Hand-over after the visit to the science-kit publisher

The customer sells to schools, museum shops and a toy chain. They want a buildable toy robot vacuum: a child of about ten puts it together, then lets it clean a desk. They plan on 60,000 a year. The chain's buyer runs samples on his own desk before each yearly listing, so behaviour there decides the order.

What it must do:
- Steer by mechanism alone, with no sensors or programmed electronics. That is the lesson in the kit.
- Turn back from cups and books, at a touch of no more than 1 N.
- Turn back at a table edge, whatever the angle at which it arrives.
- Show a different face when it meets either.
- Offer a second mode, chosen by hand, in which it runs along the edge of a straight or round table.
- Travel at 70 mm/s or more.
- Pick up crumbs and eraser dust, hold 5 g, and be emptied without tools.

Limits:
- With everything folded, 160 mm long, 160 mm wide and 110 mm high.
- 450 g ready to run.
- 6 V from four AAA cells to IEC R03 (up to 10.5 mm across and 44.5 mm long), which the customer packs. Half an hour on one set.
- Built with one cross-head screwdriver, without glue or soldering. Wired items may come ready made.
- Toy safety to EN 71-1 and IEC 62115. Children will hold the wheels, turn whatever turns, and put cells in backwards.
- Indoor use on dry desks.

On our side: we have moulding machines up to medium size, two-shot moulding, a toolroom, printing and packing lines. Our usual suppliers cover die castings, magnets, rubber, turned parts, stampings, motors, circuit boards, wire forms, foam, fasteners and cartons.

## Design

Positions run from the table under the middle of the wheel axle: x left, y aft, z up. 1 N mm is 1 mN m.

**1. What the desk asks of the drive.** I size for 450 g, or 4.4 N. With the mass centre about 10 mm ahead of the axle and a skid 45 mm ahead, the wheels carry 35/45 of it, 3.4 N. At a grip of 0.8 on 21 mm radius they slip at 58 N mm together. The other cases are a 1 N touch, a held wheel, and a thumb pushing the face with about 10 N.

**2. Axle amidships.** With the axle near the tail of a 160 mm body, the nose could lead by about 135 mm and catch flatter approaches to an edge. It would also sweep a 270 mm circle among the cups. Amidships the circle is about 183 mm, out to the bumper's ends, but the edge feeler leads by only 80 mm. That is too little at flat angles and stays open, as reported below. Cells sit ahead of the axle, fan and bin behind. Two tail skids, 0.9 mm off the table, limit rearing.

**3. Back off, then turn half round.** A drive unit that swivels freely under the belly is simpler, but leaves at a random heading and may meet the next edge at a flat angle. A fixed half turn roughly keeps the angle between parallel edges. Two drive motors with cam-worked switches could do it too, but add a motor and hide the lesson in wiring. I use one drive motor and shift gears.

**4. Reverse by sliding a pinion.** Each wheel is driven by a crown gear on an upright post, 21.8 mm across inside the feet of its teeth. A 19 mm pinion lies across it. Inboard it meets the near teeth and drives forward. Slid 4.3 mm it is free; at 8.5 mm it meets the far teeth and reverses. An idler would need another gear and shaft on each side. Teeth that slide into mesh have pointed ends.

**5. 244 to 1.** The stages are 32/12, three of 36/12, 22/14, 22/17 and 30/18. At 10,700 rpm the wheels turn at 44 rpm, or 96 mm/s. The 130-size motor is rated at 0.7 N mm. With half lost on the way, 0.7 × 244 / 2 leaves about 85 N mm at the wheels, against 58 to slip.

**6. A clutch that a light touch can release.** A worm on the gear train turns a 21-tooth timer wheel once in 272 mm of travel. The cam above it needs about 130 N mm on its ramps: 2 N of spring × 2.24 of lever × 9.2 mm/rad is 41 for each lever, plus friction. A pawl carrying that at 6.5 mm radius would press with 20 N, too much for a 1 N touch to free. A wrap spring is held at its tang with about 4 N mm, or 0.6 N. Released, its 7.5 turns on the wheel's drum multiply that by e^4.7 = 110 at a friction of 0.1. It runs dry, on drums held to 7 ± 0.045 mm.

Motor check on the ramps: wheels 58/10.2 and worm 130/21/0.44 make 20 N mm on the worm's shaft. Divided by 24, that is 0.8 at the motor, about 1.2 with losses. It is rated at 0.7 and stalls at 3.6, so it will do.

**7. The cam's programme.** Both wheels go into reverse between 22 and 47 degrees. The left returns at 78, the right at 328. Between those, each wheel runs 272 × 250/360 = 189 mm. On a half track of 59 mm that is 184 degrees, about 180 once the right wheel runs free before its return.

**8. One bumper for cup and edge.** It slides 4.8 mm aft and trips at 1.4. It also hinges, and its feeler trips after a 4 degree drop, 3.6 mm at the tip. A key and a post, 60 mm apart and in line with the spring, guide the slide.

**9. Along the edge.** The roof slider turns a rocker that holds the right pinion at 4.3 mm, so that wheel is free. The robot bears right, held by an arm hooked over the edge on its left. Squeezed O-rings hold the arm's joints at about 100 N mm, so they give way before they break.

**10. The face.** The cam's collar swings a 40-tooth sector, which turns a drum through 4:1 and 1:2 gearing. The drum carries two pairs of eyes a quarter turn apart. A spring brings it back. Stops beside its gear take a thumb's force off the fine teeth at both ends of the swing. Not so while the cam holds the puzzled eyes: 10 N back on the thumb wheel puts 10 × 6.4/2.5 = 26 N on the teeth of the sector's 10-tooth pinion, or 26/(2.4 × 0.5 × 0.2) = 108 MPa. Something between must give way.

**11. Dust.** A second motor turns a 31 mm impeller, so suction does not depend on the gears. Air enters a 28 × 6.5 mm nozzle 2 mm above the table. An estimated 0.7 L/s gives 3.8 m/s there. The bin slides out past a sprung latch.

**12. Cells and leads.** Shoulders keep a reversed cell off the plus contact. Both door screws are captive. A board carries the slide switch, a 1.1 A main resettable fuse and 0.35 A for each motor. The antenna works the switch. Red and black leads rise through the floor; two pairs run to the motors. The cell plug has three ways and the motor plugs two.

**Making**
- 66 moulded shapes: at 60,000 a year moulds suit them all. Draft is mostly 0.6 degrees, 1.2 on many bosses.
- ABS: chassis, gearbox case, bumper frame and most of the face. Clear PC: covers, bin, probe arm and feeler.
- Acetal and PA6 mostly alternate through the gear train, since unlike plastics wear less on each other.
- Most press holes are hexagons, whose flats crush on a round peg instead of splitting the boss.
- Coiled stainless springs, a flat-wire wrap spring with gauged tangs, die-cut foam, a soldered board.
- Bought: motors, switch, contacts, connectors, steel pins, shims, O-rings, nuts and screws. All but the two door screws are 2.3 × 8 mm.

**Assembly and service**
1. Bumper slide, deck plates, drive motor and pod crowns on the chassis.
2. Gearbox built on its right half, closed and screwed down; then the timer wheel.
3. Bumper, cam with wrap spring, long pinions.
4. Face, its gears, feeler spring, cell holder.
5. Pod covers and wheels; bin latch, fan motor and rear unit. Leads are plugged in from above.
6. Shift levers, roof, front arch and probe.
7. Impeller, fan housing, cells, door, bin.

The roof and front arch pull off their pegs to reach levers and plugs.

**Check against the brief**
- Mechanical steering: met.
- Touch of 1 N: missed at the bumper's ends, elsewhere to be tested. The spring gives 0.44 N at the trip; I estimate 0.8 N with friction. The wheel pods stand about 8 mm wider than the skirt on each side, and a touch there alone would not trip the bumper. So the shell has flat ends that reach out to 72 mm from the middle, and down to 9 mm above the table for low books. A touch there lies 78 mm from the line of the guides and presses each with 78/60 = 1.3 times its force. At a friction of 0.15 that takes 2 × 1.3 × 0.15 = 0.39 of it; with 0.1 N for the slide's own drag and 0.15 × (0.6 + 0.4) = 0.15 N where the tang and the feeler's plunger rub, (0.44 + 0.1 + 0.15)/0.61 = 1.1 N trips it. The bumper needs a softer spring of its own, with 0.3 N at the trip: (0.3 + 0.1 + 0.15)/0.61 = 0.9 N. At rest that spring gives 0.23 N, against 0.1 + 0.15 × 0.4 = 0.16 N of drag on the way back; whether it always returns the bumper is to be tested. A cup that only grazes an end presses it mostly sideways and may need more than 1 N: to be tested too.
- Table edge at any angle: missed. The robot runs on about 22 mm after the trip, so the limit is near atan(58/60) = 44 degrees from square, about 41 with the feeler's drop. Flatter, a wheel goes over first. Scatter in the half turn can build up to that. Each wheel needs its own feeler to free the same tang, at least 28 mm ahead, 22 for the run-on and 6 for its drop, and 6 mm outside the tyre, so that it also drops in time along a nearly parallel edge; the linkage has to be worked out.
- Changed face: to be tested. The gears give 106 degrees; play may leave about 85. Missed for a thumb that turns the face back while the cam holds it, as under 10.
- Edge mode: to be tested on straight and round tables. At a square corner it turns back, with the edge now on its right, away from the arm. Whether one side of a straight table is enough is to be asked of the buyer.
- Speed: met by calculation at 6 V, 96 mm/s. Not shown once the cells have fallen to 4.8 V, as 74 rests on an estimated load: unloaded, the motor's 12,500 rpm drop to 10,000, the load takes 1,800, and 8,200/244 leaves 33.6 rpm at the wheels. That is why the motor pinion has 12 teeth: with 10 it would be about 63 mm/s. To be measured on run-down cells; below 70, the ratio must come down.
- Crumbs and eraser dust: missed for crumbs over 2 mm high, which the nozzle's lip pushes along; nozzle and bin must stand higher in front. Finer dirt is to be tested.
- 5 g of dust: to be tested. Dust that lies above the inlet's rim can fall back down it, and a bin flush with the body would hold only about 3.4 g below that rim. So the bin stands out 18 mm aft: 2710 mm² × 5 mm below the rim is 13.5 mL, or 5.4 g at 0.4 g/mL. But the part that stands out lies behind the filter, and dust may not spread that far; the rim must then rise.
- Emptied without tools: met.
- Size: met, 152 long, 144 wide, 98 high.
- Mass: budget 320 g; adding up the groups gives about 370 g. Both pass; to be weighed.
- Four AAA cells at 6 V: not shown for the thickest. They have only 0.1 mm to spare between door and roof, which moulding scatter or a bowed door can use up: the bay must be deeper.
- Half an hour: to be tested. 0.5 A from about 0.6 Ah suggests an hour.
- One screwdriver, no glue or solder: met for screws and leads; whether a child can push the press fits home is to be tested.
- EN 71-1 and IEC 62115: to be tested.
- Weak spot, a held wheel: missed. At stall the third gear's pinion sees 29 N, or 29/(3 × 0.5 × 0.245) = 79 MPa before losses, more than acetal should carry. The teeth at the wheel see up to 59 N before losses, and with the slip below 60 × 3.4/15 = 14 N. A child who turns the wheel with 10 N gives them as much: to be tested. The fuse needs seconds to trip, so it saves the motor, not the teeth. The 36-tooth gear after that pinion must slip on its hub at about 60 N mm, or 60/9 = 7 N on the pinion; the wheels need 58/3.4 = 17 N mm. What presses the gear on its hub, within its 3 mm of width, has to be worked out. Slipping asks only 60/72 = 0.8 N mm of the motor before losses, so the fuse may never trip: the hub's heat and wear are to be tested with a wheel held until the cells are flat.

**Open points**
- Not yet in the model that follows: wheel feelers, slipping gear, softer bumper spring, deeper cell bay, higher nozzle front, give in the face's gears.
- All six hold up its release: each serves a need of the brief.

design.py (build123d, millimetres) builds the pieces and their assembly, and ends with product, the parts list, where each made piece names the folder of its shop programs. Its other words: bodies: what moves as one, the first standing still; joins: how the copies of a body hold; joints: a tree, each at 0 in the pose drawn; flexible: thin and springy; stops: copies that meet at the end of a range; loops: pins that close a linkage; couples: gears, screws, belts and cables; followers: pushed along until they touch; rolls: how it runs on the floor; springs: their two ends; cables: drawn only; order: each copy with the way it comes from, and how far; show: about six seconds of the product at work; along: threaded on before the wire is fixed; edge: stands at a table's edge; limbs: a latch, tab or flap that bends as part of its piece; yearly: how many are made in a year; spec: the ratings, loads, sizes and flows of such a product; drives: what moves each axis; tools: tool points with their payload; tolerances: datums, sizes and fits that matter, by piece. Part 1 of 4:

FILE: design.py
from math import acos, asin, atan2, cos, degrees, hypot, pi, radians, sin, sqrt, tan

from build123d import *

# Dusty, a desk vacuum that steers by gears alone. +x is its left, +y aft, z = 0 the table under the wheel axis.
# Housings are built about that datum; gears, pins and pieces used twice about their own axis.

ADD, CUT, KEEP = Mode.ADD, Mode.SUBTRACT, Mode.INTERSECT
SIDES = (1, -1)  # left, right

# Moulding and fastening
DRAFT, BOSS_DRAFT = 0.6, 1.2
WALL, SKIN = 1.6, 1.3  # the second for covers that carry little
PLAY = 0.2  # running fits, on the diameter
TIGHT, SNUG = 0.09, 0.065  # press fits, on the diameter; the second in thin bosses
PEG_D = 2.6
SCREW_D, SCREW_L = 2.3, 8
PILOT_D, PILOT_L, CLEAR_D, BOSS_D = 1.8, 7.4, 2.6, 4.8
POST_D = 4.4  # pivots that end in a washer-head screw
WASHER_D, WASHER_T, PIVOT_PILOT = 6, 0.5, 8.6
RING_BORE, RING_CORD, RING_ROOM = 5, 2, 1.42  # O-rings as friction washers: they slip at about 100 N mm

# Springs, as (outside diameter, wire, fitted length, free length, coils)
SPRING_D, SPRING_L = 5, 14
LIGHT_SPRING = (SPRING_D, 0.3, SPRING_L, 21, 13)  # 0.4 N, for bumper and feeler
LATCH_SPRING = (SPRING_D, 0.45, SPRING_L, 20, 9)  # 2.5 N, and 4.2 with the button in
SHIFT_L, FACE_SPRING_L = 17.2, 18
SHIFT_SPRING = (8.3, 0.5, SHIFT_L, 24.5, 9)  # 0.9 N in forward gear, 2 in reverse
FACE_SPRING = (4, 0.3, FACE_SPRING_L, 12.5, 18)  # pulls with 0.4 to 1 N

# Chassis
RIM_Z, FLOOR_Z, DECK_Z = 23.3, 26.2, 28
DECK_R, DECK_Y, WHEEL_GAP = 72, 4.5, 22
TAIL_X, TAIL_Y = 62.5, 44
TUB_X, TUB_Y, TUB_Z, TUB_WALL = 49.6, 18, 47, 2
WING_X, WING_Z = 46.3, 31
WING_SCREW, WING_PEG, WING_FOOT, WING_T = (52.6, -33.5), (60.4, -26.4), 22.8, 1.4
CLIP_X, CLIP_Z, BARB = 44.8, 43.4, 0.6
WIRE_WINDOW, NOTCH_X = (31.7, 10), 39  # cable ways

# Wheels and pods
AXLE_Z, AXLE_D = 21, 6.8
WHEEL_X, WHEEL_W, FLANGE_T, SPOKES, TYRE_D, TYRE_BORE = 55.3, 7.2, 0.9, 6, 2.5, 36  # the last as the O-ring is sold
WINDOW_R, WINDOW_D = 10.3, 6.4  # in the wheel's web
RIM_R = AXLE_Z - TYRE_D + 0.2  # the tyres are stretched over it
TYRE_AT = [WHEEL_W / 2 + s * TYRE_D / 2 for s in SIDES]
POD_X, CROWN_R, CROWN_FOOT, CROWN_SEAT = 45, 15, 34.5, 47
CROWN_POST_D, CROWN_BEVEL = 7.6, 22
PLATE_X, PLATE_EDGE, PLATE_TOP = 62.9, 66, 70
PLATE_R, PLATE_HIGH = 18.8, 56.5  # end radius; centre of the upper end
PLATE_SCREW_Y, PLATE_SCREW_Z, PLATE_SEAT, PLATE_BLOCK = 13.8, 43, 49.5, 7.2
FENDER_Z = (35.3, 50.6)
POD_PIN_Z, PIN_D, PIN_HEAD_D, PIN_HEAD_H = 55, 3.4, 5.4, 1.8
POD_PIN_X = PLATE_TOP - PIN_HEAD_H + 0.4
HOOD_X, HOOD_R, HOOD_Z = (29.6, 61.9), 17, 57.8
HOOD_BARREL, HOOD_STEP = (34.8, 59), 0.5
BUBBLES = [(2.4, 37.3, 5.2), (-1.5, 43.3, 6.6), (-4.8, 35.2, 2.9)]  # y, z and radius, the uppermost ring first

# Drive motor and fan motor: 130 can
MOTOR_D, MOTOR_FLATS, MOTOR_L, MOTOR_CAP, MOTOR_TABS, MOTOR_TAB_AT = 20.1, 15.1, 25, 5, 3, 6.6
MOTOR_SHAFT_D, MOTOR_SHAFT_L, MOTOR_BOSS_D, MOTOR_BOSS_H = 2, 9, 6.1, 1.6
MOTOR_X, MOTOR_Z, PINION_W = 28.5, 39.5, 6.6
COVER_PEGS = [(17, -24), (17, -38)]

# Gear train, as (module, teeth)
MOTOR_PINION, FIRST_CROWN = (0.5, 12), (0.5, 32)
STAGE_PINION, STAGE_WHEEL = (0.5, 12), (0.5, 36)
WIDE_PINION, MAIN_GEAR = (0.8, 14), (0.8, 22)
LONG_PINION, POD_CROWN, POD_SPUR, WHEEL_CROWN = (1, 17), (1, 22), (1, 18), (1, 30)
TIMER_WORM, TIMER_WHEEL = (0.8, 1), (0.8, 21)
SECTOR, SHAFT_PINION = (0.5, 40), (0.5, 10)
FACE_PINION, FACE_GEAR = (0.8, 14), (0.8, 28)
PRESSURE = radians(20)
CHISEL, WIDE_FAT = 0.6, 0.09  # pointed ends of teeth that slide into mesh; what the wide pinion's flanks take from its mates


def pitch_r(gear):
    return gear[0] * gear[1] / 2


def polar(r, angle, centre=(0, 0)):
    return centre[0] + r * cos(radians(angle)), centre[1] + r * sin(radians(angle))


def bearing(a, b):
    return degrees(atan2(b[1] - a[1], b[0] - a[0]))


def mesh(turn, gear, at, mate, mate_at):
    """Where a tooth of the mate stands when a tooth of the gear stands at `turn`."""
    line = bearing(at, mate_at)
    return line + 180 + (line - turn) * gear[1] / mate[1] + 180 / mate[1]


def lean(height):
    """How far a drafted wall leans in over that height."""
    return height * tan(radians(DRAFT))


# Shafts across the body, as (y, z)
CROSS = (0, 62)
SHAFT_A = (-4.5, MOTOR_Z)
STAGE_SPAN, MAIN_SPAN = pitch_r(STAGE_PINION) + pitch_r(STAGE_WHEEL), pitch_r(WIDE_PINION) + pitch_r(MAIN_GEAR)
RISE = hypot(CROSS[0] - SHAFT_A[0], CROSS[1] - SHAFT_A[1])
SHAFT_B = polar(STAGE_SPAN, bearing(SHAFT_A, CROSS) - degrees(acos((STAGE_SPAN**2 + RISE**2 - MAIN_SPAN**2) / (2 * STAGE_SPAN * RISE))), SHAFT_A)
ROD_D, ROD_LONG, ROD_TURNING, BORE_D = 2, 50, 55, 2.1
SHAFT_A_END, SHAFT_B_END = 29, 27.5
CASE_X, CASE_WALL, CASE_TOP, CASE_JOINT, CUP_X = 21.6, 1.8, 70.5, 12, 27.1
CASE_MID = CASE_X + CASE_WALL / 2
CASE_POSTS = [(11.3, 33), (13.3, 56.8)]
CASE_FEET = {1: (25.8, 11.3), -1: (-25.8, 2.5)}
ROOF_PEGS, PLATE_PEG_Y, ARCH_PEG_Y, CASE_PEG_Z = (-6, 12), -13, -22.9, 74.6
STAGE_L, STAGE_BOSS, STAGE_W, STAGE_STEP, LAST_W = 4.7, 0.3, 1.8, 2.4, 3
STAGE_X = [CASE_X - 0.1 - k * STAGE_STEP for k in range(3)]
THIRD_L, WIDE_END = STAGE_STEP + STAGE_BOSS + LAST_W + 0.2, -13.1
GATE_R, GATE_SUNK = 5.8, 0.6  # the gates of the gears lie in dimples, off the faces that rub
PINION_X, PINION_L = 31.5, 19

# Half shafts: each is a main gear with its long pinion. A steel axle, pressed in the left pinion, slides in the right gear
MAIN_FACE, MAIN_BACK, SHIM = 1.6, 4.5, (7, 13, 0.5)  # a shim ring to DIN 988 lies under each spring
SPRING_SEAT = CASE_X - SHIFT_L
SHIM_SEAT = SPRING_SEAT - SHIM[2]
SLEEVE_D, SLEEVE_END, HEX_AF = 6.9, 25.5, 5.5
CROSS_PIN_D, CROSS_PIN_L, CROSS_LAND, CROSS_SEAT = 3, 65, 8, 4.5

# Timer: a worm turns its wheel once in 272 of travel, and a wrap spring takes the cam along for one turn
TIMER = (0, -16)
WORM_R, WORM_L, WORM_END, WORM_GRIP = SHAFT_A[0] - TIMER[1] - pitch_r(TIMER_WHEEL), 10, -5.6, 7
DOG_W, DOG_L = 1.2, 1.1
TIMER_W, TIMER_POST_D, TIMER_POST_Z = 2.4, 4, 46.5
TIMER_Z = SHAFT_A[1] - TIMER_W / 2
WRAP_D, WRAP_GRIP, WRAP_WIRE, WRAP_BAND, WRAP_PITCH, WRAP_COILS = 7, 0.25, 0.3, 0.8, 0.81, 9  # flat wire; it slips at 4 N mm, and drives the cam's 130 N mm
WRAP_Z, WRAP_JOINT, TANG_X, TANG_R, HOOK_R = 44.7, 50.8, 0.85, 7.2, 2.1
WRAP_TOLERANCE = 0.045  # plus or minus, on the drums
WRAP_TOP = WRAP_Z + WRAP_COILS * WRAP_PITCH + WRAP_BAND
CAM_LOW, CAM_R, CAM_BORE, CAM_Z = 6.3, 10, 8.6, (70.5, 72.1, 74.6)
CAM_RAMP, CAM_STEPS = {1: (24, 47), -1: (22, 45)}, {1: 78, -1: 328}  # degrees from the trip: both wheels reverse together, then the left and the right return
CAM_EASE, CAM_EASE_R = 40, 8.7  # over its last degrees the right track sinks to this radius, at which its wheel is free
CAM_GATE = polar(7, 52)  # its dimple, in the upper track's lobe
FACE_CAM_R, FACE_CAM_Z, FACE_CAM_NOTCH = 5.7, 62.1, 67.3

# Shift levers, mode slider and its rocker
SHIFT, NEUTRAL, MODE_STEP = 8.5, 4.3, 3
SHIFTER, SHIFTER_Z, SHIFTER_FOOT, NOSE_TIP, FINGER_Y, FINGER_Z = (9.5, -27.7), (72, 74.7), 68.1, 1, -1.5, 66.3
SLIDER_Z, SLIDER_T, GUIDE_Y, GUIDE_L, DETENT, DETENT_ROOT = 74.9, 1.7, -6.5, 13, (15.2, 14.1), 4
DETENT_TOOTH = [(0, 1.05), (2.15, -0.1), (2.8, 1.3), (2.8, 2.2), (0, 2.2)]  # from the detent: a ramp toward place 2, and a steep back
KNOB_X, KNOB_Y, KNOB_PEG = 2.3, 3.5, 3.2
SLOT_X = KNOB_X + MODE_STEP / 2
ROCKER, ROCKER_TAIL, ROCKER_PIN_D = (-2.6, 12), 5.1, 2.2
ROCKER_ARM, ROCKER_TURN = ROCKER_TAIL * NEUTRAL / MODE_STEP, degrees(asin(MODE_STEP / 2 / ROCKER_TAIL))
ROCKER_PIN = polar(ROCKER_TAIL, 90 + ROCKER_TURN, ROCKER)
TAB_X, TAB_KEY_W, TAB_KEY_L = 10.9, 1.4, 9  # the first from the middle of the slot

# Face
DRUM = (-43.3, 63)
FACE_SHAFT = polar(pitch_r(FACE_PINION) + pitch_r(FACE_GEAR), 28, DRUM)
SECTOR_AT = polar(pitch_r(SECTOR) + pitch_r(SHAFT_PINION), -36, FACE_SHAFT)
SECTOR_X, SECTOR_W, SECTOR_STUB, SECTOR_SWING = -18, 2.4, -26.4, 45
SECTOR_ARM, SECTOR_PIN_D, SECTOR_PIN_END, SECTOR_EYE, FACE_STOP = 5.5, 3.8, -3.8, 9.4, 110
SECTOR_HOOK = polar(SECTOR_EYE, SECTOR_SWING / 2 - 90, SECTOR_AT)
FACE_SPRING_AT = (SECTOR_X - SECTOR_W / 2, SECTOR_HOOK[0] + 1.8, SECTOR_HOOK[1])
FACE_TURN = mesh(180, FACE_GEAR, DRUM, FACE_PINION, FACE_SHAFT)
FACE_SHAFT_D, JOURNAL_D, FLAT = 3.6, 4.4, 0.6
DRUM_X, DRUM_FLAT, DRUM_TOP, DRUM_BACK = 27.5, 8.9, 11.8, 11
DRUM_PEGS = [(-6, 2), (6, 2)]
EYE_X, EYE_D, EYE_H, EYE_STEM, LOUVRE_D, LOUVRES, PUZZLE = 16, 14, 2, 5, 9.6, 5, 25
BEZEL_W, BEZEL_H, BEZEL_Y, BEZEL_WALL = 60, 29.4, (-47.4, -57.3), 1.5
VISOR_TABS = [(5.4, 1, 4.6), (-5.4, 1, 4.6), (0, -1, 7)]  # x, top or bottom, width
BEZEL_PEG = (18.6, 44.8)
STAND_Y, STAND_X, STAND_LEG, STAND_BRIDGE = -45, 30.9, (24, -47.25), 41.4
GUARD_X, GUARD_R, GUARD_SCREW = -31.2, 9.8, (-25, 60.5)
GUARD_WINDOWS = [(5.4, 3.2), (0, 3.6)]  # height over the axis, width
FACE_GEAR_X, FACE_GEAR_W, FACE_PINION_X = -41.6, 3.5, -36.3

# Head: rows of (y, half width, top, shoulder radius)
HEAD_FOOT, ROOF_Z, HEAD_Y = 51.5, 78.4, 19.5
ROOF_UNDER = ROOF_Z - WALL
FRONT_ARCH = [(-19, 34.8, 79.5, 15.5), (-26, 34.5, 79.4, 15.3), (-32, 33.6, 79.2, 14.4), (-36, 31.4, 78.5, 12.2)]
REAR_ARCH = [(19.7, 34.6, 79.3, 15.5), (25, 34.3, 79.1, 15.4), (30, 33.6, 78.6, 15), (33.2, 32.2, 77.4, 14)]
BACK_Y = REAR_ARCH[-1][0]
TONGUE_X, TONGUE_Y, STEP = 17, (-22.8, 25.5), 2.4
EAR, EAR_L, EAR_H, EAR_X, EAR_PEG = (-35.3, 62), 29.4, 18, 35, 5

# Antenna, switch and board
ANTENNA = (-20.7, 79.2)
ANTENNA_Y, ANTENNA_T, ANTENNA_W, ANTENNA_TOP, ANTENNA_TAIL, ANTENNA_THROW = 35.5, 4.6, 12, 18.8, 6.8, 17.5
BRACKET_PEG, BRACKET_SCREW, BRACKET_T = (3.6, 73.2), (-11.3, 73.8), 2.2
SWITCH_L, SWITCH_W, SWITCH_H, SWITCH_TRAVEL, LEVER_X, LEVER_Y, LEVER_H, SWITCH_PITCH = 12.7, 6.9, 8, 4, 4, 3, 4, 4.7
SWITCH = (ANTENNA[0] + SWITCH_TRAVEL / 2, 66)
BOARD_X, BOARD_Z, BOARD_T, BOARD_CORNER, BOARD_HOLE, SWITCH_HOLE = (-27, 27), (56.5, 73), 1.6, 1.5, 2.6, 1.6
BOARD_Y = BACK_Y - WALL - SWITCH_H  # its part side
BOARD_SCREWS = [(-8.6, 62.5), (23.3, 70)]
PLUGS = {"cells": (12.5, 3), "drive": (4.5, 2), "fan": (-2.5, 2)}  # x and poles of the JST PH sockets, which open upward
PLUG_Z, PLUG_PITCH, PLUG_HOLE, PLUG_MOUTH, PLUG_HEAD = 58.5, 2, 0.75, 6.25, 2
ARCH_SCREW = (28, 26.5)

# Bumper: rows of (z, radius, half width), about the middle of the axle
SHELL = [(45, 81.5, 57), (40, 83.7, 59.8), (34, 85.2, 61.7), (26, 86, 62.8), (16, 85.4, 62.3)]
SKIRT = [(24, 83.4, 62.2), (18, 82.95, 61.4), (12, 82.05, 59.7), (8, 81, 57.9)]
SHELL_TOP, SHELL_HEM, CHIN_Z, BUMPER_BACK, NOSE_R = 44, 24.3, 17.6, -54, 78.8
SHELL_END = (72, 9, 38)  # reach from the middle, foot and top of the flat ends ahead of the pods
OVAL, OVAL_L, OVAL_H = (41.3, 34.8), 14.6, 4.4
RIBS, RIB_STEP, FEELER_X = 38, 2.3, 20
RIB = [(23.8, 82.85, 83.35, 0.5), (17.5, 82.3, 83.2, 0.9), (11, 81.2, 82.7, 1.4), (8.6, 80.6, 81.4, 0.7)]  # z, root and tip radius, half width
SHELL_SCREW, SHELL_SEAT = (30.5, 37), -70.2
SKIRT_PEG, SKIRT_POST, SKIRT_SEAT = polar(75.8, -57), polar(76.4, -100), 24
FRAME_Z, BAR_R, ARM_X, ARM_FOOT = 43, 67.3, (39.7, 46), 35.5
STEM_X, STEM_Z = (-16, -6), 41
TRIGGER_Y, TRIGGER_Z = (TIMER[1] + 5.8, TIMER[1] + 7.4), (44.2, 48)
HINGE, HINGE_D, EYE_R = (-28.2, 38.4), 2.6, 3.7
PUSH, DROP, LIFT = 4.8, 8, 1
SLIDE_T, SLIDE_FRONT, SLIDE_BAR = 1.9, -62, -56.5
RETURN_SPRING = (-6, 30.9)  # x, z
SLIDE_KEY_Y, SLIDE_POST_Y, SLIDE_KEY_W, SLIDE_POST_D = -59.3, 0.5, 2, 4  # its two guides, in line with the spring
TRAY_RIM = [(-38, -27), (2.5, -27), (2.5, -35.5), (7, -39.5), (7, -53)]
TOWER, TOWER_Z, LUG_Z = (-52.4, -36.5), 53, 37
TOWER_PEG, TOWER_SCREW = (-56.2, -31.4), (-55.4, -26.9)

# Cell holder for IEC R03 (AAA) cells
CELL_D, CELL_L, CELL_PITCH, CELL_Y, CELL_Z = 10.3, 44.3, 10.9, -30.5, 17.3
CELL_X = [(k - 1.5) * CELL_PITCH for k in range(4)]
BELLY_Z, BELLY_FOOT, DOOR_T = 24, 12, 1.5
BAY_END, PLUS_STOP, MINUS_STOP = 25.95, 23.75, 22.6  # from the middle: the contact plates, and the shoulders before them
CONTACT_T, CONTACT_W, CONTACT_H, CONTACT_PIP, CONTACT_TAG = 0.3, 9, 8.6, 1.45, 2.8
PLUS_END = BAY_END - CONTACT_T - CONTACT_PIP  # only a cell's pip, 0.8 high at least, reaches in so far
CELL_WAYS = 2 * SIDES  # 1 where plus lies aft
BRIDGES = [(-CELL_PITCH, -1), (CELL_PITCH, -1), (0, 1)]  # x, front or rear
CONTACT_STUDS = [*[(x, -way) for x, way in zip(CELL_X, CELL_WAYS)], (CELL_X[0], 1)]
BELLY_SCREW, BELLY_FRONT, BOSS_FOOT, SKID_Y = (37, -28), -64.8, 18.6, -45
DOOR_SCREW_X, DOOR_SCREW_D, DOOR_SCREW_L, NUT_AF, NUT_Z, RETAINER_Z = 27, 2.5, 10, 5, 17.8, 15.3
RETAINER = (DOOR_SCREW_D, 5, 0.5)  # keeps an undone screw in the door, as IEC 62115 asks

# Suction unit
FAN_Y, IMPELLER_Z, IMPELLER_R, BLADES, INLET_D = 26, 25.6, 15.5, 7, 16
SCROLL, SCROLL_R, SCROLL_Z, OUTLET_W = (-1, 24), 18.2, 15.4, 13
RAIL_X, FAN_SCREW = 32.2, (37.4, 12.5)
BIN_X, BIN_Y, BIN_Z, NOZZLE_Y, NOZZLE_L, NOZZLE_W, NOZZLE_GAP = 30, (4.3, 62), (3.2, 15.2), 11.5, 28, 6.5, 2
FILTER_D, FILTER_T, LID_TAB = 21, 1.5, (11, 22)
TAIL_SKID, TAIL_SKID_GAP = (35.6, 38), 0.9
HOUSING_Z, TURRET_X, HOUSING_SCREW = 44.5, 11.9, (48, 26.6)
LATCH_Y, LATCH_PUSH, LATCH_X, LATCH_LUG, LATCH_Z = 34, 4, (28, 67.6), 36, 31.2
BOLT_W, BOLT_L, BOLT_RAMP, BOLT_FOOT = 3.5, 6, 25, 23

# Probe, folded across the back: a base on the rear housing, a lever on the base's pin, an arm on the lever's knob
PROBE_Y, PROBE_Z, PROBE_T, PROBE_H = 45, 54.5, 7.8, 9
BASE_PIN, BASE_W, BASE_Z, LEVER_Z = (57.4, PROBE_Y + PROBE_T / 2), 9.2, HOUSING_Z + 0.6, (50.4, 58.6)
SWIVEL, SWIVEL_FOOT = (55.4, 33.5), 41.4
KNUCKLE_X, KNUCKLE_R, ARM_EYE = 41.5, 5.1, 3
ARM_L, FINGER_TIP = 83, (90, 37)  # from the knuckle, along and down
BASE_IN, BASE_OUT, LEVER_OUT, ARM_UP, ARM_DOWN = 46, 74, 180, 96, 15


def at_x(x):
    return Plane.YZ.offset(x)


def at_y(y):
    return Plane.XZ.offset(-y)


def at_z(z):
    return Plane.XY.offset(z)


def drafted(face, way, draft):
    prism = Solid.extrude(face, way)
    if not draft:
        return prism
    along = way.normalized()
    walls = [f for f in prism.faces() if abs(f.normal_at().dot(along)) < 0.5]
    return prism.draft(walls, Plane(face.center(), z_dir=along), draft)


def pad(outline, to, draft=DRAFT, mode=ADD):
    """Extrudes a sketch from its plane to the coordinate `to`, narrowing by the mould's draft."""
    root = outline.workplanes[0]
    axis = Vector(*map(abs, root.z_dir))
    add([drafted(face, axis * (to - root.origin.dot(axis)), draft) for face in outline.sketch.faces()], mode=mode)


def block(x, y, z, pull="z", r=0, draft=DRAFT, mode=ADD):
    """A rib, lug or pocket between two x, y and z. Along the pull, the first is its root and the second its tip."""
    plane, u, v, (root, tip) = {"x": (at_x, y, z, x), "y": (at_y, x, z, y), "z": (at_z, x, y, z)}[pull]
    with BuildSketch(plane(root)) as outline:
        with Locations((sum(u) / 2, sum(v) / 2)):
            Rectangle(abs(u[1] - u[0]), abs(v[1] - v[0]))
        if r:
            fillet(outline.vertices(), r)
    pad(outline, tip, draft, mode)


def peg(root, axis, to, d, draft=DRAFT, lead=0, mode=ADD):
    """A round boss, peg or pocket of diameter d at its root, to the coordinate `to` along an axis; lead chamfers its tip."""
    length = to - root["xyz".index(axis)]
    way = Vector(*(length * (axis == name) for name in "xyz"))
    tip = d / 2 - abs(length) * tan(radians(draft))
    pin = Solid.make_cone(d / 2, tip, abs(length), Plane(root, z_dir=way)) if draft else Solid.make_cylinder(tip, abs(length), Plane(root, z_dir=way))
    add(pin.chamfer(lead, None, pin.edges().sort_by(Axis(root, way))[-1:]) if lead else pin, mode=mode)


def hole(mouth, axis, to, d):
    peg(mouth, axis, to, d, draft=0, mode=CUT)


def boss(root, axis, to, d=BOSS_D, lead=0):
    peg(root, axis, to, d, BOSS_DRAFT, lead)


def funnel(mouth, axis, way, d, size=0.3):
    """The lead-in of a hole that runs from its mouth up (way = 1) or down the axis."""
    peg(mouth, axis, mouth["xyz".index(axis)] + way * (size + 0.1), d + 2 * size, draft=45, mode=CUT)


def deep_pilot(mouth, axis, to):
    peg(mouth, axis, to, PILOT_D + 0.1, mode=CUT)


def long_bore(start, axis, to, d):
    """A bore made by two drafted pins that meet halfway, where it measures d."""
    k = "xyz".index(axis)
    for end in (start[k], to):
        peg((*start[:k], end, *start[k + 1:]), axis, (start[k] + to) / 2, d + lean(abs(to - start[k])), mode=CUT)


def dowel(root, axis, to, d=PEG_D):
    """A straight peg for a press fit, with its lead-in."""
    peg(root, axis, to, d, draft=0, lead=0.3)


def about(middle, half):
    return middle - half, middle + half


def involute(angle):
    return tan(angle) - angle


def teeth(gear, shave=0, pointed=False):
    """Outline of a 20 degree spur gear with a tooth on +x and a tenth of a module of backlash; shave takes the draft off.

    Pointed, it is the narrow edge in which such teeth end."""
    m, count = gear
    base, tip, root = pitch_r(gear) * cos(PRESSURE), pitch_r(gear) + m - shave, pitch_r(gear) - 1.25 * m - shave
    start = base if base - root > 0.3 * m else root
    flank = (start, 0.6 * start + 0.4 * tip, tip)
    edges = []
    for k in range(count):

        def spot(r, side, tooth=k):
            half = (pi / 2 - 0.1) / count + involute(PRESSURE) - involute(acos(min(base / r, 1))) - shave / base
            return polar(r, 360 * tooth / count + side * degrees(half / 8 + 0.06 * m / r if pointed else half))

        edges += [Edge.make_three_point_arc(*(spot(r, side) for r in flank)) for side in SIDES]
        edges += [Edge.make_line(spot(root, side), spot(start, side)) for side in SIDES if start > root]
        edges += [Edge.make_line(spot(tip, -1), spot(tip, 1)), Edge.make_line(spot(root, 1), spot(root, -1, k + 1))]
    return Face(Wire(edges))


def spur(gear, root, tip, turn=0, shave=0):
    """Spur teeth between two z. Faces over 8 wide taper toward the tip."""
    first = Location((0, 0, root), turn) * teeth(gear, shave)
    if abs(tip - root) <= 8:
        add(Solid.extrude(first, (0, 0, tip - root)))
    else:
        last = Location((0, 0, tip), turn) * teeth(gear, shave + lean(abs(tip - root)))
        add(Solid.make_loft([first.outer_wire(), last.outer_wire()], ruled=True))


def crown(gear, mate, level, way, width, turn=0, bevel=0):
    """Face teeth whose pitch plane lies at z = level, pointing up (way = 1) or down, with a gap at `turn`.

    With a bevel, their inner ends lean back by that angle and are pointed."""
    m, count = gear
    inner, foot = pitch_r(gear) - 0.1 * m, -1.3 * m

    def section(r, slope=0, pointed=False):
        angle = acos(cos(PRESSURE) * pitch_r(gear) / (r - slope * foot))
        rolling = (r - slope * foot) * mate[1] / count
        thick = 2 * pi * rolling / mate[1] - 2 * rolling * (pi / 2 / mate[1] + involute(PRESSURE) - involute(angle)) - 0.2 * m
        half = thick / 2 - (rolling - pitch_r(mate)) * tan(angle)
        top = min(0.85 * m, (half - 0.15 * m) / tan(angle))
        corners = [(-1, foot), (1, foot), (1, top), (-1, top)]
        return Wire.make_polygon([(r + slope * (h - foot), s * (0.1 * m if pointed else half - h * tan(angle)), level + way * h) for s, h in corners])

    slope = tan(radians(bevel))
    start = [section(inner, slope, True), section(inner + CHISEL, slope)] if bevel else [section(inner)]
    with PolarLocations(0, count, turn + 180 / count):
        add(Solid.make_loft([*start, section(inner + width)], ruled=True))


def socket_outline(mouth, axis, d, crush=TIGHT):
    with BuildSketch({"x": at_x, "y": at_y, "z": at_z}[axis](mouth["xyz".index(axis)])) as hexagon:
        with Locations(tuple(value for value, name in zip(mouth, "xyz") if name != axis)):
            RegularPolygon((d - crush) / 2, 6, major_radius=False)
    return hexagon


def socket(mouth, axis, to, d=PEG_D, crush=TIGHT):
    """A hexagon hole for a press fit. Its flats crush on a round peg, so the boss does not crack."""
    pad(socket_outline(mouth, axis, d, crush), to, 0, CUT)


def keyed_hole(d, mouth, to):
    """A tight bore with a flat on +x."""
    with BuildSketch(at_z(mouth)) as bore:
        Circle((d - TIGHT) / 2)
        with Locations((d - FLAT, 0)):
            Rectangle(d, d, mode=CUT)
    pad(bore, to, 0, CUT)


# Chassis and deck


def chassis_outline(inset):
    with BuildSketch(at_z(RIM_Z)) as outline:
        with Locations((0, DECK_Y)):
            Circle(DECK_R - inset)
        with Locations((0, -WHEEL_GAP - inset)):
            Rectangle(2 * DECK_R, DECK_R, align=(Align.CENTER, Align.MAX), mode=KEEP)
        fillet(outline.vertices().group_by(Axis.Y)[-1], 3 - inset)
        with Locations((0, (WHEEL_GAP + TAIL_Y) / 2)):
            RectangleRounded(2 * (TAIL_X - inset), TAIL_Y - WHEEL_GAP - 2 * inset, 4 - inset)
        Rectangle(2 * (TUB_X + lean(DECK_Z - RIM_Z) - inset), 2 * WHEEL_GAP + 8)
    return outline


def make_chassis():
    spring_x, spring_z = RETURN_SPRING
    seat = SLIDE_BAR + SPRING_L
    motor_end = -TUB_Y - MOTOR_L
    with BuildPart() as chassis:
        pad(chassis_outline(0), DECK_Z)
        pad(chassis_outline(WALL), FLOOR_Z, mode=CUT)
        block(about(0, RAIL_X + 2.3), (TAIL_Y - 3, TAIL_Y + 1), (RIM_Z, FLOOR_Z), mode=CUT)  # room for the fan housing
        for end in SIDES:
            block(about(0, TUB_X), (end * TUB_Y, end * (TUB_Y - TUB_WALL)), (DECK_Z, TUB_Z))
        for s in SIDES:
            block((s * (TUB_X - 1.8), s * TUB_X), about(0, TUB_Y - 1), (DECK_Z, CROWN_FOOT - 1))
            block((s * (TUB_X - WALL + 0.05), s * (TUB_X + 0.05)), about(0, TUB_Y), (RIM_Z, AXLE_Z - 6))  # cheek for the axle's end
            hole((s * (TUB_X + 1), 0, AXLE_Z), "x", s * (TUB_X - 2.2), AXLE_D + 0.1)
            for end in SIDES:
                block((s * (TUB_X - PLATE_BLOCK), s * TUB_X), (end * 10.8, end * (TUB_Y - 1)), (DECK_Z, TUB_Z))
                block((s * (TUB_X - PLATE_BLOCK + WALL), s * (TUB_X - 1.8)), (end * 12.4, end * (TUB_Y - TUB_WALL)), (FLOOR_Z, PLATE_SCREW_Z - 3), mode=CUT)
                hole((s * (TUB_X + 1), end * PLATE_SCREW_Y, PLATE_SCREW_Z), "x", s * (TUB_X - PLATE_BLOCK - 0.2), PILOT_D)
                face = TUB_Y - lean(CLIP_Z - DECK_Z)
                block(about(s * CLIP_X, 2.5), (end * (face - 0.3), end * (face + 1.6)), (FLOOR_Z, CLIP_Z), mode=CUT)  # window under the barb
                with BuildSketch(at_x(s * CLIP_X - 1.9)) as barb:
                    Polygon(*[(end * (face + y), CLIP_Z + z) for y, z in ((-0.3, 0), (BARB, 0), (BARB, 0.6), (-0.3, 2.6))][::end], align=None)
                pad(barb, s * CLIP_X + 1.9, 0)
            # Post of the pod crown
            peg((s * POD_X, 0, DECK_Z), "z", CROWN_FOOT - 0.1, CROWN_POST_D + 1.5)
            peg((s * POD_X, 0, CROWN_FOOT - 0.1), "z", CROWN_SEAT - WALL - 0.2, CROWN_POST_D, lead=0.4)
            peg((s * POD_X, 0, CROWN_FOOT), "z", CROWN_SEAT + 0.2, POST_D + 0.3, lead=0.3)
            peg((s * POD_X, 0, FLOOR_Z), "z", CROWN_SEAT - PIVOT_PILOT - WALL, 4.4, mode=CUT)
            deep_pilot((s * POD_X, 0, CROWN_SEAT + 0.2), "z", CROWN_SEAT + 0.2 - PIVOT_PILOT)
            # Bosses and holes for what hangs underneath or stands on top
            for x, y in (BELLY_SCREW, FAN_SCREW):
                peg((s * x, y, FLOOR_Z), "z", BOSS_FOOT, BOSS_D, lead=0.3)
                hole((s * x, y, BOSS_FOOT), "z", BOSS_FOOT + PILOT_L, PILOT_D)
            peg((s * DOOR_SCREW_X, CELL_Y, FLOOR_Z), "z", NUT_Z + 2.3, NUT_AF + 0.5, lead=0.3)  # keeps the door's nut in its pocket
            peg((s * DOOR_SCREW_X, CELL_Y, NUT_Z + 2.3), "z", FLOOR_Z, DOOR_SCREW_D + 0.5, mode=CUT)
            for x, y in (CASE_FEET[s], (s * STAND_LEG[0], STAND_LEG[1]), (s * HOUSING_SCREW[0], HOUSING_SCREW[1])):
                hole((x, y, FLOOR_Z), "z", DECK_Z, CLEAR_D)
            x, y = s * WING_SCREW[0], WING_SCREW[1]
            peg((x, y, FLOOR_Z), "z", WING_FOOT - WALL, BOSS_D + 3)
            peg((x, y, DECK_Z), "z", WING_FOOT, BOSS_D + 0.3, mode=CUT)
            hole((x, y, WING_FOOT), "z", WING_FOOT - WALL, CLEAR_D)
            hole((s * WING_PEG[0], WING_PEG[1], FLOOR_Z), "z", DECK_Z, PEG_D + PLAY)
            block(about(s * 19, 3), (SLIDE_FRONT - 1.7, SLIDE_FRONT - 0.05), (DECK_Z, DECK_Z + SLIDE_T))  # front stop of the bumper slide
            block((MOTOR_X + s * 4.5, MOTOR_X + s * 7.6), (motor_end - 1.8, motor_end - 0.05), (DECK_Z, MOTOR_Z + 3.5))  # behind the motor
        # Motor seat, and the gaps for its boss, the bumper, the timer and the leads
        for y in (-TUB_Y - 4, motor_end + MOTOR_CAP + 2):
            block(about(MOTOR_X, 4), about(y, 0.6), (DECK_Z, MOTOR_Z - MOTOR_D / 2))
        across = (-TUB_Y - 1, -TUB_Y + TUB_WALL + 1)
        block(about(MOTOR_X, MOTOR_BOSS_D / 2 + 0.14), across, (TUB_Z, MOTOR_Z), mode=CUT)
        hole((MOTOR_X, across[0], MOTOR_Z), "y", across[1], MOTOR_BOSS_D + 0.1)
        block((STEM_X[0] - 1.5, TIMER[0] + pitch_r(TIMER_WHEEL) + 2), across, (TUB_Z, TIMER_Z - 3), mode=CUT)
        block((spring_x - 6.8, TIMER[0]), across, (TIMER_Z, DECK_Z), mode=CUT)
        block(about(NOTCH_X, 1), across, (TUB_Z, CLIP_Z), mode=CUT)
        block(about(WIRE_WINDOW[0], 2.7), about(WIRE_WINDOW[1], 4.5), (FLOOR_Z, DECK_Z), r=0.5, mode=CUT)  # passes the cells' plug
        hole((*TOWER_SCREW, FLOOR_Z), "z", DECK_Z, 5)
        # Post of the timer wheel, and the studs that keep the cell contacts down
        peg((*TIMER, DECK_Z), "z", TIMER_Z - 0.05, TIMER_POST_D + 3.2)
        peg((*TIMER, TIMER_Z - 0.05), "z", TIMER_POST_Z, TIMER_POST_D, lead=0.4)
        peg((*TIMER, FLOOR_Z), "z", TIMER_Z - 2, TIMER_POST_D, mode=CUT)
        for x, end in CONTACT_STUDS:
            block(about(x, 1.2), (CELL_Y + end * (BAY_END - 1.8), CELL_Y + end * (BAY_END + 0.03)), (FLOOR_Z, CELL_Z + CONTACT_H / 2 + 0.05))
        for x, y in COVER_PEGS:
            peg((x, y, FLOOR_Z), "z", RIM_Z + 1.2, BOSS_D)
            socket((x, y, RIM_Z), "z", DECK_Z, crush=SNUG)
        # Seat and spigot of the bumper's spring, with its gusset between two square holes
        block(about(spring_x, 2.6), (seat - 4.4, seat), (FLOOR_Z, DECK_Z), mode=CUT)
        block(about(spring_x, 4.6), (seat, seat + 1.4), (DECK_Z, spring_z + 2.7))
        dowel((spring_x, seat + 0.3, spring_z), "y", seat - 2.6, SPRING_D - 1)
        with BuildSketch(at_x(spring_x - 0.7)) as gusset:
            Polygon((seat + 1, DECK_Z), (seat + 5.3, DECK_Z), (seat + 5.2, DECK_Z + SLIDE_T), (seat + 1, spring_z + 2.6), align=None)
        with BuildPart():
            pad(gusset, spring_x + 0.7, 0)
            block(about(spring_x, 0.7), (seat, seat + 6), (DECK_Z, spring_z + 3), mode=KEEP)
        for s in SIDES:
            block((spring_x + s * 1, spring_x + s * 4.6), (seat + 1.6, seat + 5.2), (FLOOR_Z, DECK_Z), mode=CUT)
        # Slot and post that guide the bumper slide
        block(about(spring_x, (SLIDE_KEY_W + PLAY) / 2), (SLIDE_KEY_Y - 2.3, SLIDE_KEY_Y + PUSH + 2.3), (FLOOR_Z, DECK_Z), draft=0, mode=CUT)
        peg((spring_x, SLIDE_POST_Y, DECK_Z), "z", DECK_Z + 5, SLIDE_POST_D, lead=0.6)
        # Fan motor's boss, and the bin latch's slot and spring seat
        hole((0, FAN_Y, FLOOR_Z), "z", DECK_Z, MOTOR_BOSS_D + 0.1)
        block((LATCH_X[0] - LATCH_PUSH - 0.05, LATCH_X[0] + BOLT_W + 0.05), about(LATCH_Y, BOLT_L / 2 + 0.15), (FLOOR_Z, DECK_Z), draft=0, mode=CUT)
        block((LATCH_LUG - 1.8, LATCH_LUG), about(LATCH_Y, 2.5), (DECK_Z, LATCH_Z + 2.4))
    return chassis.part


def wing_outline(inset):
    with BuildSketch(at_z(DECK_Z)) as outline:
        with Locations((0, DECK_Y)):
            Circle(DECK_R - 0.1 - inset)
        with Locations((WING_X - inset, -WHEEL_GAP - 0.1 - inset)):
            Rectangle(DECK_R, DECK_R, align=(Align.MIN, Align.MAX), mode=KEEP)
        fillet(outline.vertices().sort_by(Axis.X)[-1], 3 - inset)
    return outline


def make_deck_plate_left():
    """Covers the wing of the deck, and holds down the bumper slide."""
    under = WING_Z - WING_T
    with BuildPart() as plate:
        pad(wing_outline(0), WING_Z)
        fillet([e for e in plate.edges().group_by(Axis.Z)[-1] if e.center().X > WING_X + 1], 1.8)
        pad(wing_outline(WALL), under, mode=CUT)
        block((WING_X, TUB_X), (-WHEEL_GAP - 3, -TUB_Y - 0.7), (under, WING_Z))
        block((WING_X - 1, TUB_X - 0.2), (-WHEEL_GAP - 3, -TUB_Y), (DECK_Z, under), mode=CUT)
        peg((*WING_SCREW, under), "z", WING_FOOT, BOSS_D, lead=0.3)
        deep_pilot((*WING_SCREW, WING_FOOT), "z", under + 0.2)
        peg((*WING_PEG, under), "z", FLOOR_Z - 0.3, PEG_D, lead=0.3)
    return plate.part


def make_deck_plate_right():
    with BuildPart() as plate:
        add(make_deck_plate_left().mirror(Plane.YZ))
        hole((*TOWER_PEG, WING_Z - WING_T), "z", WING_Z, 2 + PLAY)
        hole((*TOWER_SCREW, WING_Z - WING_T), "z", WING_Z, CLEAR_D)
    return plate.part




def belly_outline(inset):
    side, rear, front = TUB_X - 2.6 - inset, 1.4 - inset, BELLY_FRONT + inset
    corners = [(side, rear), (side, -38 + inset / 2), (25 - inset / 2, -59 + inset), (7, front)]
    with BuildSketch(at_z(BELLY_FOOT)) as outline:
        Polygon(*corners[::-1], *[(-x, y) for x, y in corners], align=None)
    return outline


def make_cell_holder():
    roof, half_x, ledge = BELLY_Z - 1.4, 2 * CELL_PITCH + 0.1, CELL_Z - CONTACT_H / 2

    def along(end, near, far):
        return CELL_Y + end * near, CELL_Y + end * far

    with BuildPart() as holder:
        pad(belly_outline(0), BELLY_Z)
        pad(belly_outline(WALL), roof, mode=CUT)
        block(about(0, half_x + WALL), about(CELL_Y, BAY_END + WALL), (roof, BELLY_FOOT))
        block(about(0, half_x), about(CELL_Y, MINUS_STOP), (BELLY_FOOT, roof), mode=CUT)
        for x, way in zip(CELL_X, CELL_WAYS):
            block(about(x, CELL_PITCH / 2 + 0.02), along(way, MINUS_STOP - 1, PLUS_STOP), (BELLY_FOOT, roof), mode=CUT)
            block(about(x, 2.3), along(way, PLUS_STOP - 0.5, BAY_END - 0.5), (BELLY_Z, ledge), mode=CUT)  # the shoulders keep a reversed cell off the plus contact
            block(about(x, 2.15), along(way, PLUS_STOP - 0.5, PLUS_END + 0.5), (BELLY_FOOT, ledge), mode=CUT)
            block(about(x, 3.8), along(-way, MINUS_STOP - 6.4, BAY_END - 0.5), (BELLY_Z, ledge), mode=CUT)  # these stop the cell before the coil is solid
            with BuildSketch(at_z(roof)) as signs:
                with Locations(*[(x, CELL_Y + end * 12) for end in SIDES]):
                    Rectangle(5, 1.2)
                with Locations((x, CELL_Y + way * 12)):
                    Rectangle(1.2, 5)
            pad(signs, roof + 0.3, 0, CUT)
        for x, end, width in [*[(*bridge, CELL_PITCH + CONTACT_W) for bridge in BRIDGES], *[(x, 1, CONTACT_W) for x in (CELL_X[0], CELL_X[-1])]]:
            block(about(x, width / 2 + 0.2), along(end, BAY_END - 1.1, BAY_END + 0.13), (BELLY_Z, ledge), mode=CUT)
        for x in (-CELL_PITCH, 0, CELL_PITCH):
            block(about(x, 0.6), about(CELL_Y, 18), (roof, CELL_Z + 2.6))  # keeps the cells apart
        for s in SIDES:
            x, y = s * BELLY_SCREW[0], BELLY_SCREW[1]
            peg((x, y, roof), "z", BOSS_FOOT - WALL, BOSS_D + 3)
            peg((x, y, BELLY_Z), "z", BOSS_FOOT, BOSS_D + 0.2, mode=CUT)
            hole((x, y, BELLY_FOOT), "z", BOSS_FOOT, CLEAR_D)
            block(about(s * 42, 3), about(-8, 0.6), (BELLY_Z, FLOOR_Z))  # bears on the floor
            block(about(s * 20.5, 0.6), (-59.5, -57), (BELLY_Z, FLOOR_Z))
            # Boss for the door's screw: room for its retainer below, and a nut above
            x = s * DOOR_SCREW_X
            peg((x, CELL_Y, roof), "z", BELLY_FOOT, 8.8)
            peg((x, CELL_Y, BELLY_FOOT), "z", NUT_Z - 1.4, 5.6, mode=CUT)
            peg((x, CELL_Y, BELLY_Z), "z", NUT_Z + 2.2, 6.2, mode=CUT)
            socket((x, CELL_Y, NUT_Z + 2.2), "z", NUT_Z, NUT_AF, crush=0.05)
            hole((x, CELL_Y, BELLY_FOOT), "z", NUT_Z, DOOR_SCREW_D + 0.4)
    return holder.part


def make_cell_door():
    """Its hollow cone is the skid that carries the nose, and rides back over a rim from any side."""
    tip, slope = -BELLY_FOOT, 44
    with BuildPart() as door:
        with BuildSketch(at_z(0)) as outline:
            RectangleRounded(4 * CELL_PITCH + 3.2, 2 * BAY_END + 2.4, 2)
            SlotCenterToCenter(2 * DOOR_SCREW_X, 8.6)
        pad(outline, -DOOR_T)
        for rise, top, r, mode in ((0, -DOOR_T, 3, ADD), (DOOR_T, 0, 3 - DOOR_T, CUT)):
            with BuildSketch(Plane.XZ) as half:
                with BuildLine():
                    turn = polar(r, -slope, (0, tip + 3))
                    rim = turn[0] + (top - turn[1]) * tan(radians(slope))
                    Polyline(turn, (rim, top), (0, top), (0, tip + rise))
                    RadiusArc((0, tip + rise), turn, -r)
                make_face()
            add(Pos(0, SKID_Y - CELL_Y) * Solid.revolve(half.sketch.face(), 360, Axis.Z), mode=mode)
        for s in SIDES:
            hole((s * DOOR_SCREW_X, 0, 0), "z", -DOOR_T, DOOR_SCREW_D + 0.2)
        for x in (-CELL_PITCH, 0, CELL_PITCH):
            block(about(x, 0.6), (-3, 18), (0, 2.6))
    return door.part


# Bumper


def make_bumper_slide():
    """Carries the bumper's hinge, and gives way aft at a knock. Only its tray shows.

    A key and a post guide it, 60 apart and in line with the spring; its sides stand clear of the deck plates."""
    low, top, rear = DECK_Z + 0.05, DECK_Z + SLIDE_T, -TUB_Y - PUSH - 0.05
    inner, outer, tab = ARM_X[0] - 0.5, WING_X - 0.6, WING_X + 2.7
    spring_x, spring_z = RETURN_SPRING
    stop_y = -45
    stop_z = HINGE[1] + (ARM_FOOT - HINGE[1]) / cos(radians(DROP)) + (stop_y - 1 - HINGE[0]) * tan(radians(DROP)) - 0.03
    half = [(24, SLIDE_FRONT), (outer, -48), (outer, -44.5), (tab, -44.5), (tab, rear - 2), (outer, rear - 2), (outer, rear), (inner, rear), (inner, -48), (28.5, SLIDE_BAR + 1.8)]
    with BuildLine() as rim:
        FilletPolyline(*TRAY_RIM, radius=2.5)
    with BuildPart() as slide:
        with BuildSketch(at_z(low)) as outline:
            Polygon(*half, *[(-x, y) for x, y in half[::-1]], align=None)
            Polygon((-inner - 1, TRAY_RIM[0][1] + 0.8), (-inner - 1, -48), (-27.5, SLIDE_BAR), (TRAY_RIM[-1][0] + 0.8, SLIDE_BAR), *[(x + 0.8, y + 0.8) for x, y in TRAY_RIM[-2:0:-1]], align=None)
            with Locations((spring_x - 1, TRAY_RIM[0][1])):
                Rectangle(10, SLIDE_POST_Y + 3.9 - TRAY_RIM[0][1], align=(Align.CENTER, Align.MIN))
            with Locations((spring_x, SLIDE_POST_Y - PUSH / 2)):
                SlotOverall(PUSH + SLIDE_POST_D + 0.5, SLIDE_POST_D + PLAY, rotation=90, mode=CUT)
            with Locations((TIMER[0], TIMER[1] - PUSH / 2)):
                SlotCenterToCenter(PUSH, TIMER_POST_D + 4.4, rotation=90, mode=CUT)
            with Locations((spring_x, SLIDE_BAR)):
                Rectangle(10.4, SPRING_L + 5.6, align=(Align.CENTER, Align.MIN), mode=CUT)
            with Locations((-STAND_LEG[0], STAND_LEG[1] - PUSH / 2)):
                Rectangle(6.8, PUSH + 5.6, mode=CUT)
        pad(outline, top, 0)
        with BuildSketch(at_z(top)) as kerb:
            SlotArc(rim.wire(), 1.2)
        pad(kerb, top + 1.5)
        block(about(spring_x, SLIDE_KEY_W / 2), about(SLIDE_KEY_Y, 2), (low, FLOOR_Z - 0.6), r=0.6, draft=0)
        for s in SIDES:
            block((s * outer, s * (tab + 1)), (-45, rear), (top, WING_Z - WING_T - 0.2), draft=0, mode=CUT)  # runs under the deck plate
            with BuildSketch(at_z(top)) as foot:
                with Locations((s * (ARM_X[1] - WALL - 1.95), HINGE[0])):
                    Rectangle(3.6, 5.6)
            pad(foot, HINGE[1])
            peg((s * (ARM_X[1] - WALL - 0.25), *HINGE), "x", s * (ARM_X[1] - WALL - 3.65), 5.4, draft=0)
            socket((s * ARM_X[1], *HINGE), "x", s * inner, HINGE_D)
            block((s * (outer - 2.2), s * outer), about(stop_y, 1), (top, stop_z))  # ends the drop
        block(about(spring_x, 3), (SLIDE_BAR - 1.8, SLIDE_BAR), (top, spring_z + 2.7))
        dowel((spring_x, SLIDE_BAR - 0.3, spring_z), "y", SLIDE_BAR + 2.6, SPRING_D - 1)
    return slide.part

def make_bumper_frame():
    under = FRAME_Z - WALL
    with BuildPart() as frame:
        with BuildSketch(at_z(under)) as top:
            Circle(NOSE_R - 0.1)
            with Locations((0, HINGE[0] + EYE_R)):
                Rectangle(2 * ARM_X[1], NOSE_R, align=(Align.CENTER, Align.MAX), mode=KEEP)
            with BuildSketch(mode=CUT) as window:
                Circle(BAR_R)
                Rectangle(2 * ARM_X[0], 2 * BAR_R + 2, mode=KEEP)
                fillet(window.vertices().filter_by(lambda v: abs(v.X) < ARM_X[0] + 1), 2)
            with BuildSketch(mode=CUT):
                Circle(74.2)
                Circle(71.6, mode=CUT)
                Rectangle(74, 2 * NOSE_R, mode=KEEP)
                with Locations((sum(STEM_X) / 2 - 1, 0)):
                    Rectangle(15, 2 * NOSE_R, mode=CUT)
        pad(top, FRAME_Z, 0)
        with BuildSketch(at_z(under)) as apron:
            Circle(NOSE_R - 0.1)
            Circle(NOSE_R - 1.5, mode=CUT)
            Rectangle(2 * ARM_X[1], NOSE_R, align=(Align.CENTER, Align.MAX), mode=KEEP)
        pad(apron, under - 1.6, 0)
        for s in SIDES:
            block((s * (ARM_X[1] - WALL), s * ARM_X[1]), (-63, HINGE[0]), (under, ARM_FOOT))
            # Hinge eye, with a U-shaped rim round the pin's head
            block((s * (ARM_X[1] - WALL), s * (ARM_X[1] + WALL + 1.1)), about(HINGE[0], EYE_R), (FRAME_Z, HINGE[1]))
            peg((s * (ARM_X[1] - WALL + 0.05), *HINGE), "x", s * (ARM_X[1] + WALL + 1.05), 2 * EYE_R - 0.1, draft=0)
            block((s * (ARM_X[1] + WALL - 0.1), s * (ARM_X[1] + 4)), about(HINGE[0], 2.6), (FRAME_Z, HINGE[1]), mode=CUT)
            hole((s * (ARM_X[1] + WALL - 0.05), *HINGE), "x", s * (ARM_X[1] + 4), 5.1)
            hole((s * (ARM_X[1] + 2), *HINGE), "x", s * (ARM_X[1] - WALL - 0.1), HINGE_D + PLAY)
            # Lug for the shell's screw and socket for the skirt
            block(about(s * SHELL_SCREW[0], 3), (SHELL_SEAT, SHELL_SEAT + 1.8), (under, SHELL_SCREW[1] - 3))
            hole((s * SHELL_SCREW[0], SHELL_SEAT - 0.1, SHELL_SCREW[1]), "y", SHELL_SEAT + 1.9, CLEAR_D)
            boss((s * SKIRT_PEG[0], SKIRT_PEG[1], under + 0.5), "z", SKIRT_SEAT, BOSS_D + 0.4)
            socket((s * SKIRT_PEG[0], SKIRT_PEG[1], SKIRT_SEAT), "z", SKIRT_SEAT + 5.4, crush=SNUG)
            peg((s * SKIRT_PEG[0], SKIRT_PEG[1], SKIRT_SEAT + 5.4), "z", under - 1, PEG_D - 0.2, mode=CUT)
            # Tab that meets the face stand under a hard knock
            tab = STAND_LEG[1] - 2.4 - PUSH
            with BuildPart():
                block((s * 19.5, s * 27), (-BAR_R, tab), (under, 36.6))
                peg((0, 0, under), "z", 36, 2 * (BAR_R + WALL), mode=KEEP)
                with BuildPart(mode=CUT):
                    boss((0, 0, under), "z", 38, 2 * BAR_R - 0.2)
                    block(about(0, 30), (-70, tab - 1.4), (under, 38), mode=KEEP)
        # Middle arm, which dips under the face and rises again over the timer wheel
        ridge = [(-68, FRAME_Z), (-58.5, FRAME_Z), (-55, STEM_Z), (-36, STEM_Z), (-27, TRIGGER_Z[1]), (TRIGGER_Y[1], TRIGGER_Z[1])]
        with BuildSketch(at_x(STEM_X[0])) as stem:
            Polygon(*[(y, z - WALL) for y, z in ridge], *ridge[::-1], align=None)
        pad(stem, STEM_X[1], 0)
        with BuildPart():  # its ribs
            block(about(STEM_X[0] + 2.4, 0.9), (-NOSE_R + 2.8, TRIGGER_Y[0] - 1), (TRIGGER_Z[1], STEM_Z - 5.2))
            block(about(STEM_X[1] - 1.1, 0.8), (-50, -29), (TRIGGER_Z[1], STEM_Z - 4))
            with BuildSketch(at_x(STEM_X[0])) as web:
                Polygon((-NOSE_R, FRAME_Z - 0.8), (-NOSE_R, STEM_Z - 6), (-31, STEM_Z - 6), (-19, STEM_Z + 2.2), (TRIGGER_Y[1], STEM_Z + 2.2), *[(y, z - 0.8) for y, z in ridge[::-1]], align=None)
            pad(web, STEM_X[1], 0, KEEP)
        boss((*SKIRT_POST, under + 0.5), "z", SKIRT_SEAT, 3.8)  # takes the feeler's thrust
        # The trigger holds the wrap spring's tang. It leaves its path aft at a knock of 1.4, and upward at a drop of 4 degrees
        face = TIMER[0] + TANG_X + WRAP_WIRE / 2 + 0.02
        with BuildSketch(at_z(TRIGGER_Z[1])) as bracket:
            Polygon((STEM_X[1] - 1, TRIGGER_Y[0] - 3.6), (STEM_X[1] + 2.6, TRIGGER_Y[0]), (face + 1.8, TRIGGER_Y[0]), (face + 1.8, TRIGGER_Y[1]), (STEM_X[1] - 1, TRIGGER_Y[1]), align=None)
        pad(bracket, TRIGGER_Z[1] - WALL, 0)
        block((face, face + 1.8), TRIGGER_Y, (TRIGGER_Z[1] - WALL, TRIGGER_Z[0]))
        for reach, to in ((TOWER[0] - 1.6, ARM_FOOT), (-ARM_X[1] - 0.1, FRAME_Z)):  # lug under the feeler spring
            block((-ARM_X[1] + 1, reach), (TOWER[1] - PUSH - 2, TOWER[1] + 2), (LUG_Z, to))
    return frame.part


def make_hinge_pin():
    with BuildPart() as pin:
        peg((0, 0, 0), "z", 1.2, 4.6, lead=0.4)
        dowel((0, 0, 0), "z", -7, HINGE_D)
    return pin.part


def bumper_body(rows, inset=0):
    """The bumper's form: arcs about the axle's middle, with round corners and sides that flare aft."""
    sections = []
    for z, r, half in rows:
        flare = tan(radians(4))
        with BuildSketch(at_z(z)) as section:
            Circle(r - inset)
            Polygon(*[(s * (half - inset + (y - BUMPER_BACK) * flare), y) for s, y in ((-1, -95), (1, -95), (1, -45 + inset), (-1, -45 + inset))], align=None, mode=KEEP)
            fillet(section.vertices().filter_by(lambda v: v.Y < -50), 7 - inset)
        sections.append(section.sketch.face().outer_wire())
    return Solid.make_loft(sections)


def oval_outline(side, grow, y):
    with BuildSketch(at_y(y)) as outline:
        with Locations((side * OVAL[0], OVAL[1])):
            SlotOverall(OVAL_L + 1.75 * grow, OVAL_H + 2 * grow)
    return outline


def make_bumper_shell():
    hem = [(70, SHELL_HEM), (13, SHELL_HEM), (6, CHIN_Z)]
    with BuildPart() as shell:
        add(bumper_body(SHELL))
        block(about(0, 70), (BUMPER_BACK + 10, -90), (0, SHELL_TOP + 0.3), "y", mode=KEEP)
        fillet(shell.faces().sort_by(Axis.Z)[-1].edges(), 0.8)
        with BuildSketch(at_y(BUMPER_BACK)) as front:
            Polygon(*[(-x, z) for x, z in hem], *hem[::-1], (70, SHELL_TOP + 2), (-70, SHELL_TOP + 2), align=None)
            fillet(front.vertices().filter_by(lambda v: abs(v.X) < 20), 4)
        pad(front, -90, mode=KEEP)
        with BuildPart(mode=CUT):
            add(bumper_body(SHELL, 2))
            block(about(0, 70), (BUMPER_BACK + 1, -90), (0, SHELL_TOP - 1.6), "y", mode=KEEP)
        peg((0, 0, 0), "z", 50, 2 * NOSE_R, draft=0, mode=CUT)
        for s in SIDES:
            with BuildPart(mode=CUT):  # the sunk ring round the oval
                pad(oval_outline(s, 2.4, -86), -60)
                pad(oval_outline(s, 1.2, -60), -86, mode=CUT)
                add(bumper_body(SHELL, 0.6), mode=CUT)
            pad(oval_outline(s, -TIGHT / 2, -86), -60, 0, CUT)
            x, z = s * SHELL_SCREW[0], SHELL_SCREW[1]
            with BuildPart():
                peg((x, -84, z), "y", SHELL_SEAT, BOSS_D + 0.3)
                add(bumper_body(SHELL, 1), mode=KEEP)
            hole((x, SHELL_SEAT, z), "y", SHELL_SEAT - PILOT_L + 0.5, PILOT_D)
            reach, foot, top = SHELL_END
            for near, low, high in ((59, SHELL_HEM + 1.2, top), (63, foot, 30)):  # the end grows from the shell's side, and runs down beside the skirt
                block((s * near, s * reach), (BUMPER_BACK, BUMPER_BACK - 2.4), (low, high), "y", r=1.5)
    return shell.part


def make_oval():
    with BuildPart() as oval:
        pad(oval_outline(1, 0, -86), -60, 0)
        peg((0, 0, 0), "z", 50, 2 * 84.9, draft=0, mode=KEEP)
        peg((0, 0, 0), "z", 50, 2 * 82.6, draft=0, mode=CUT)
    return oval.part
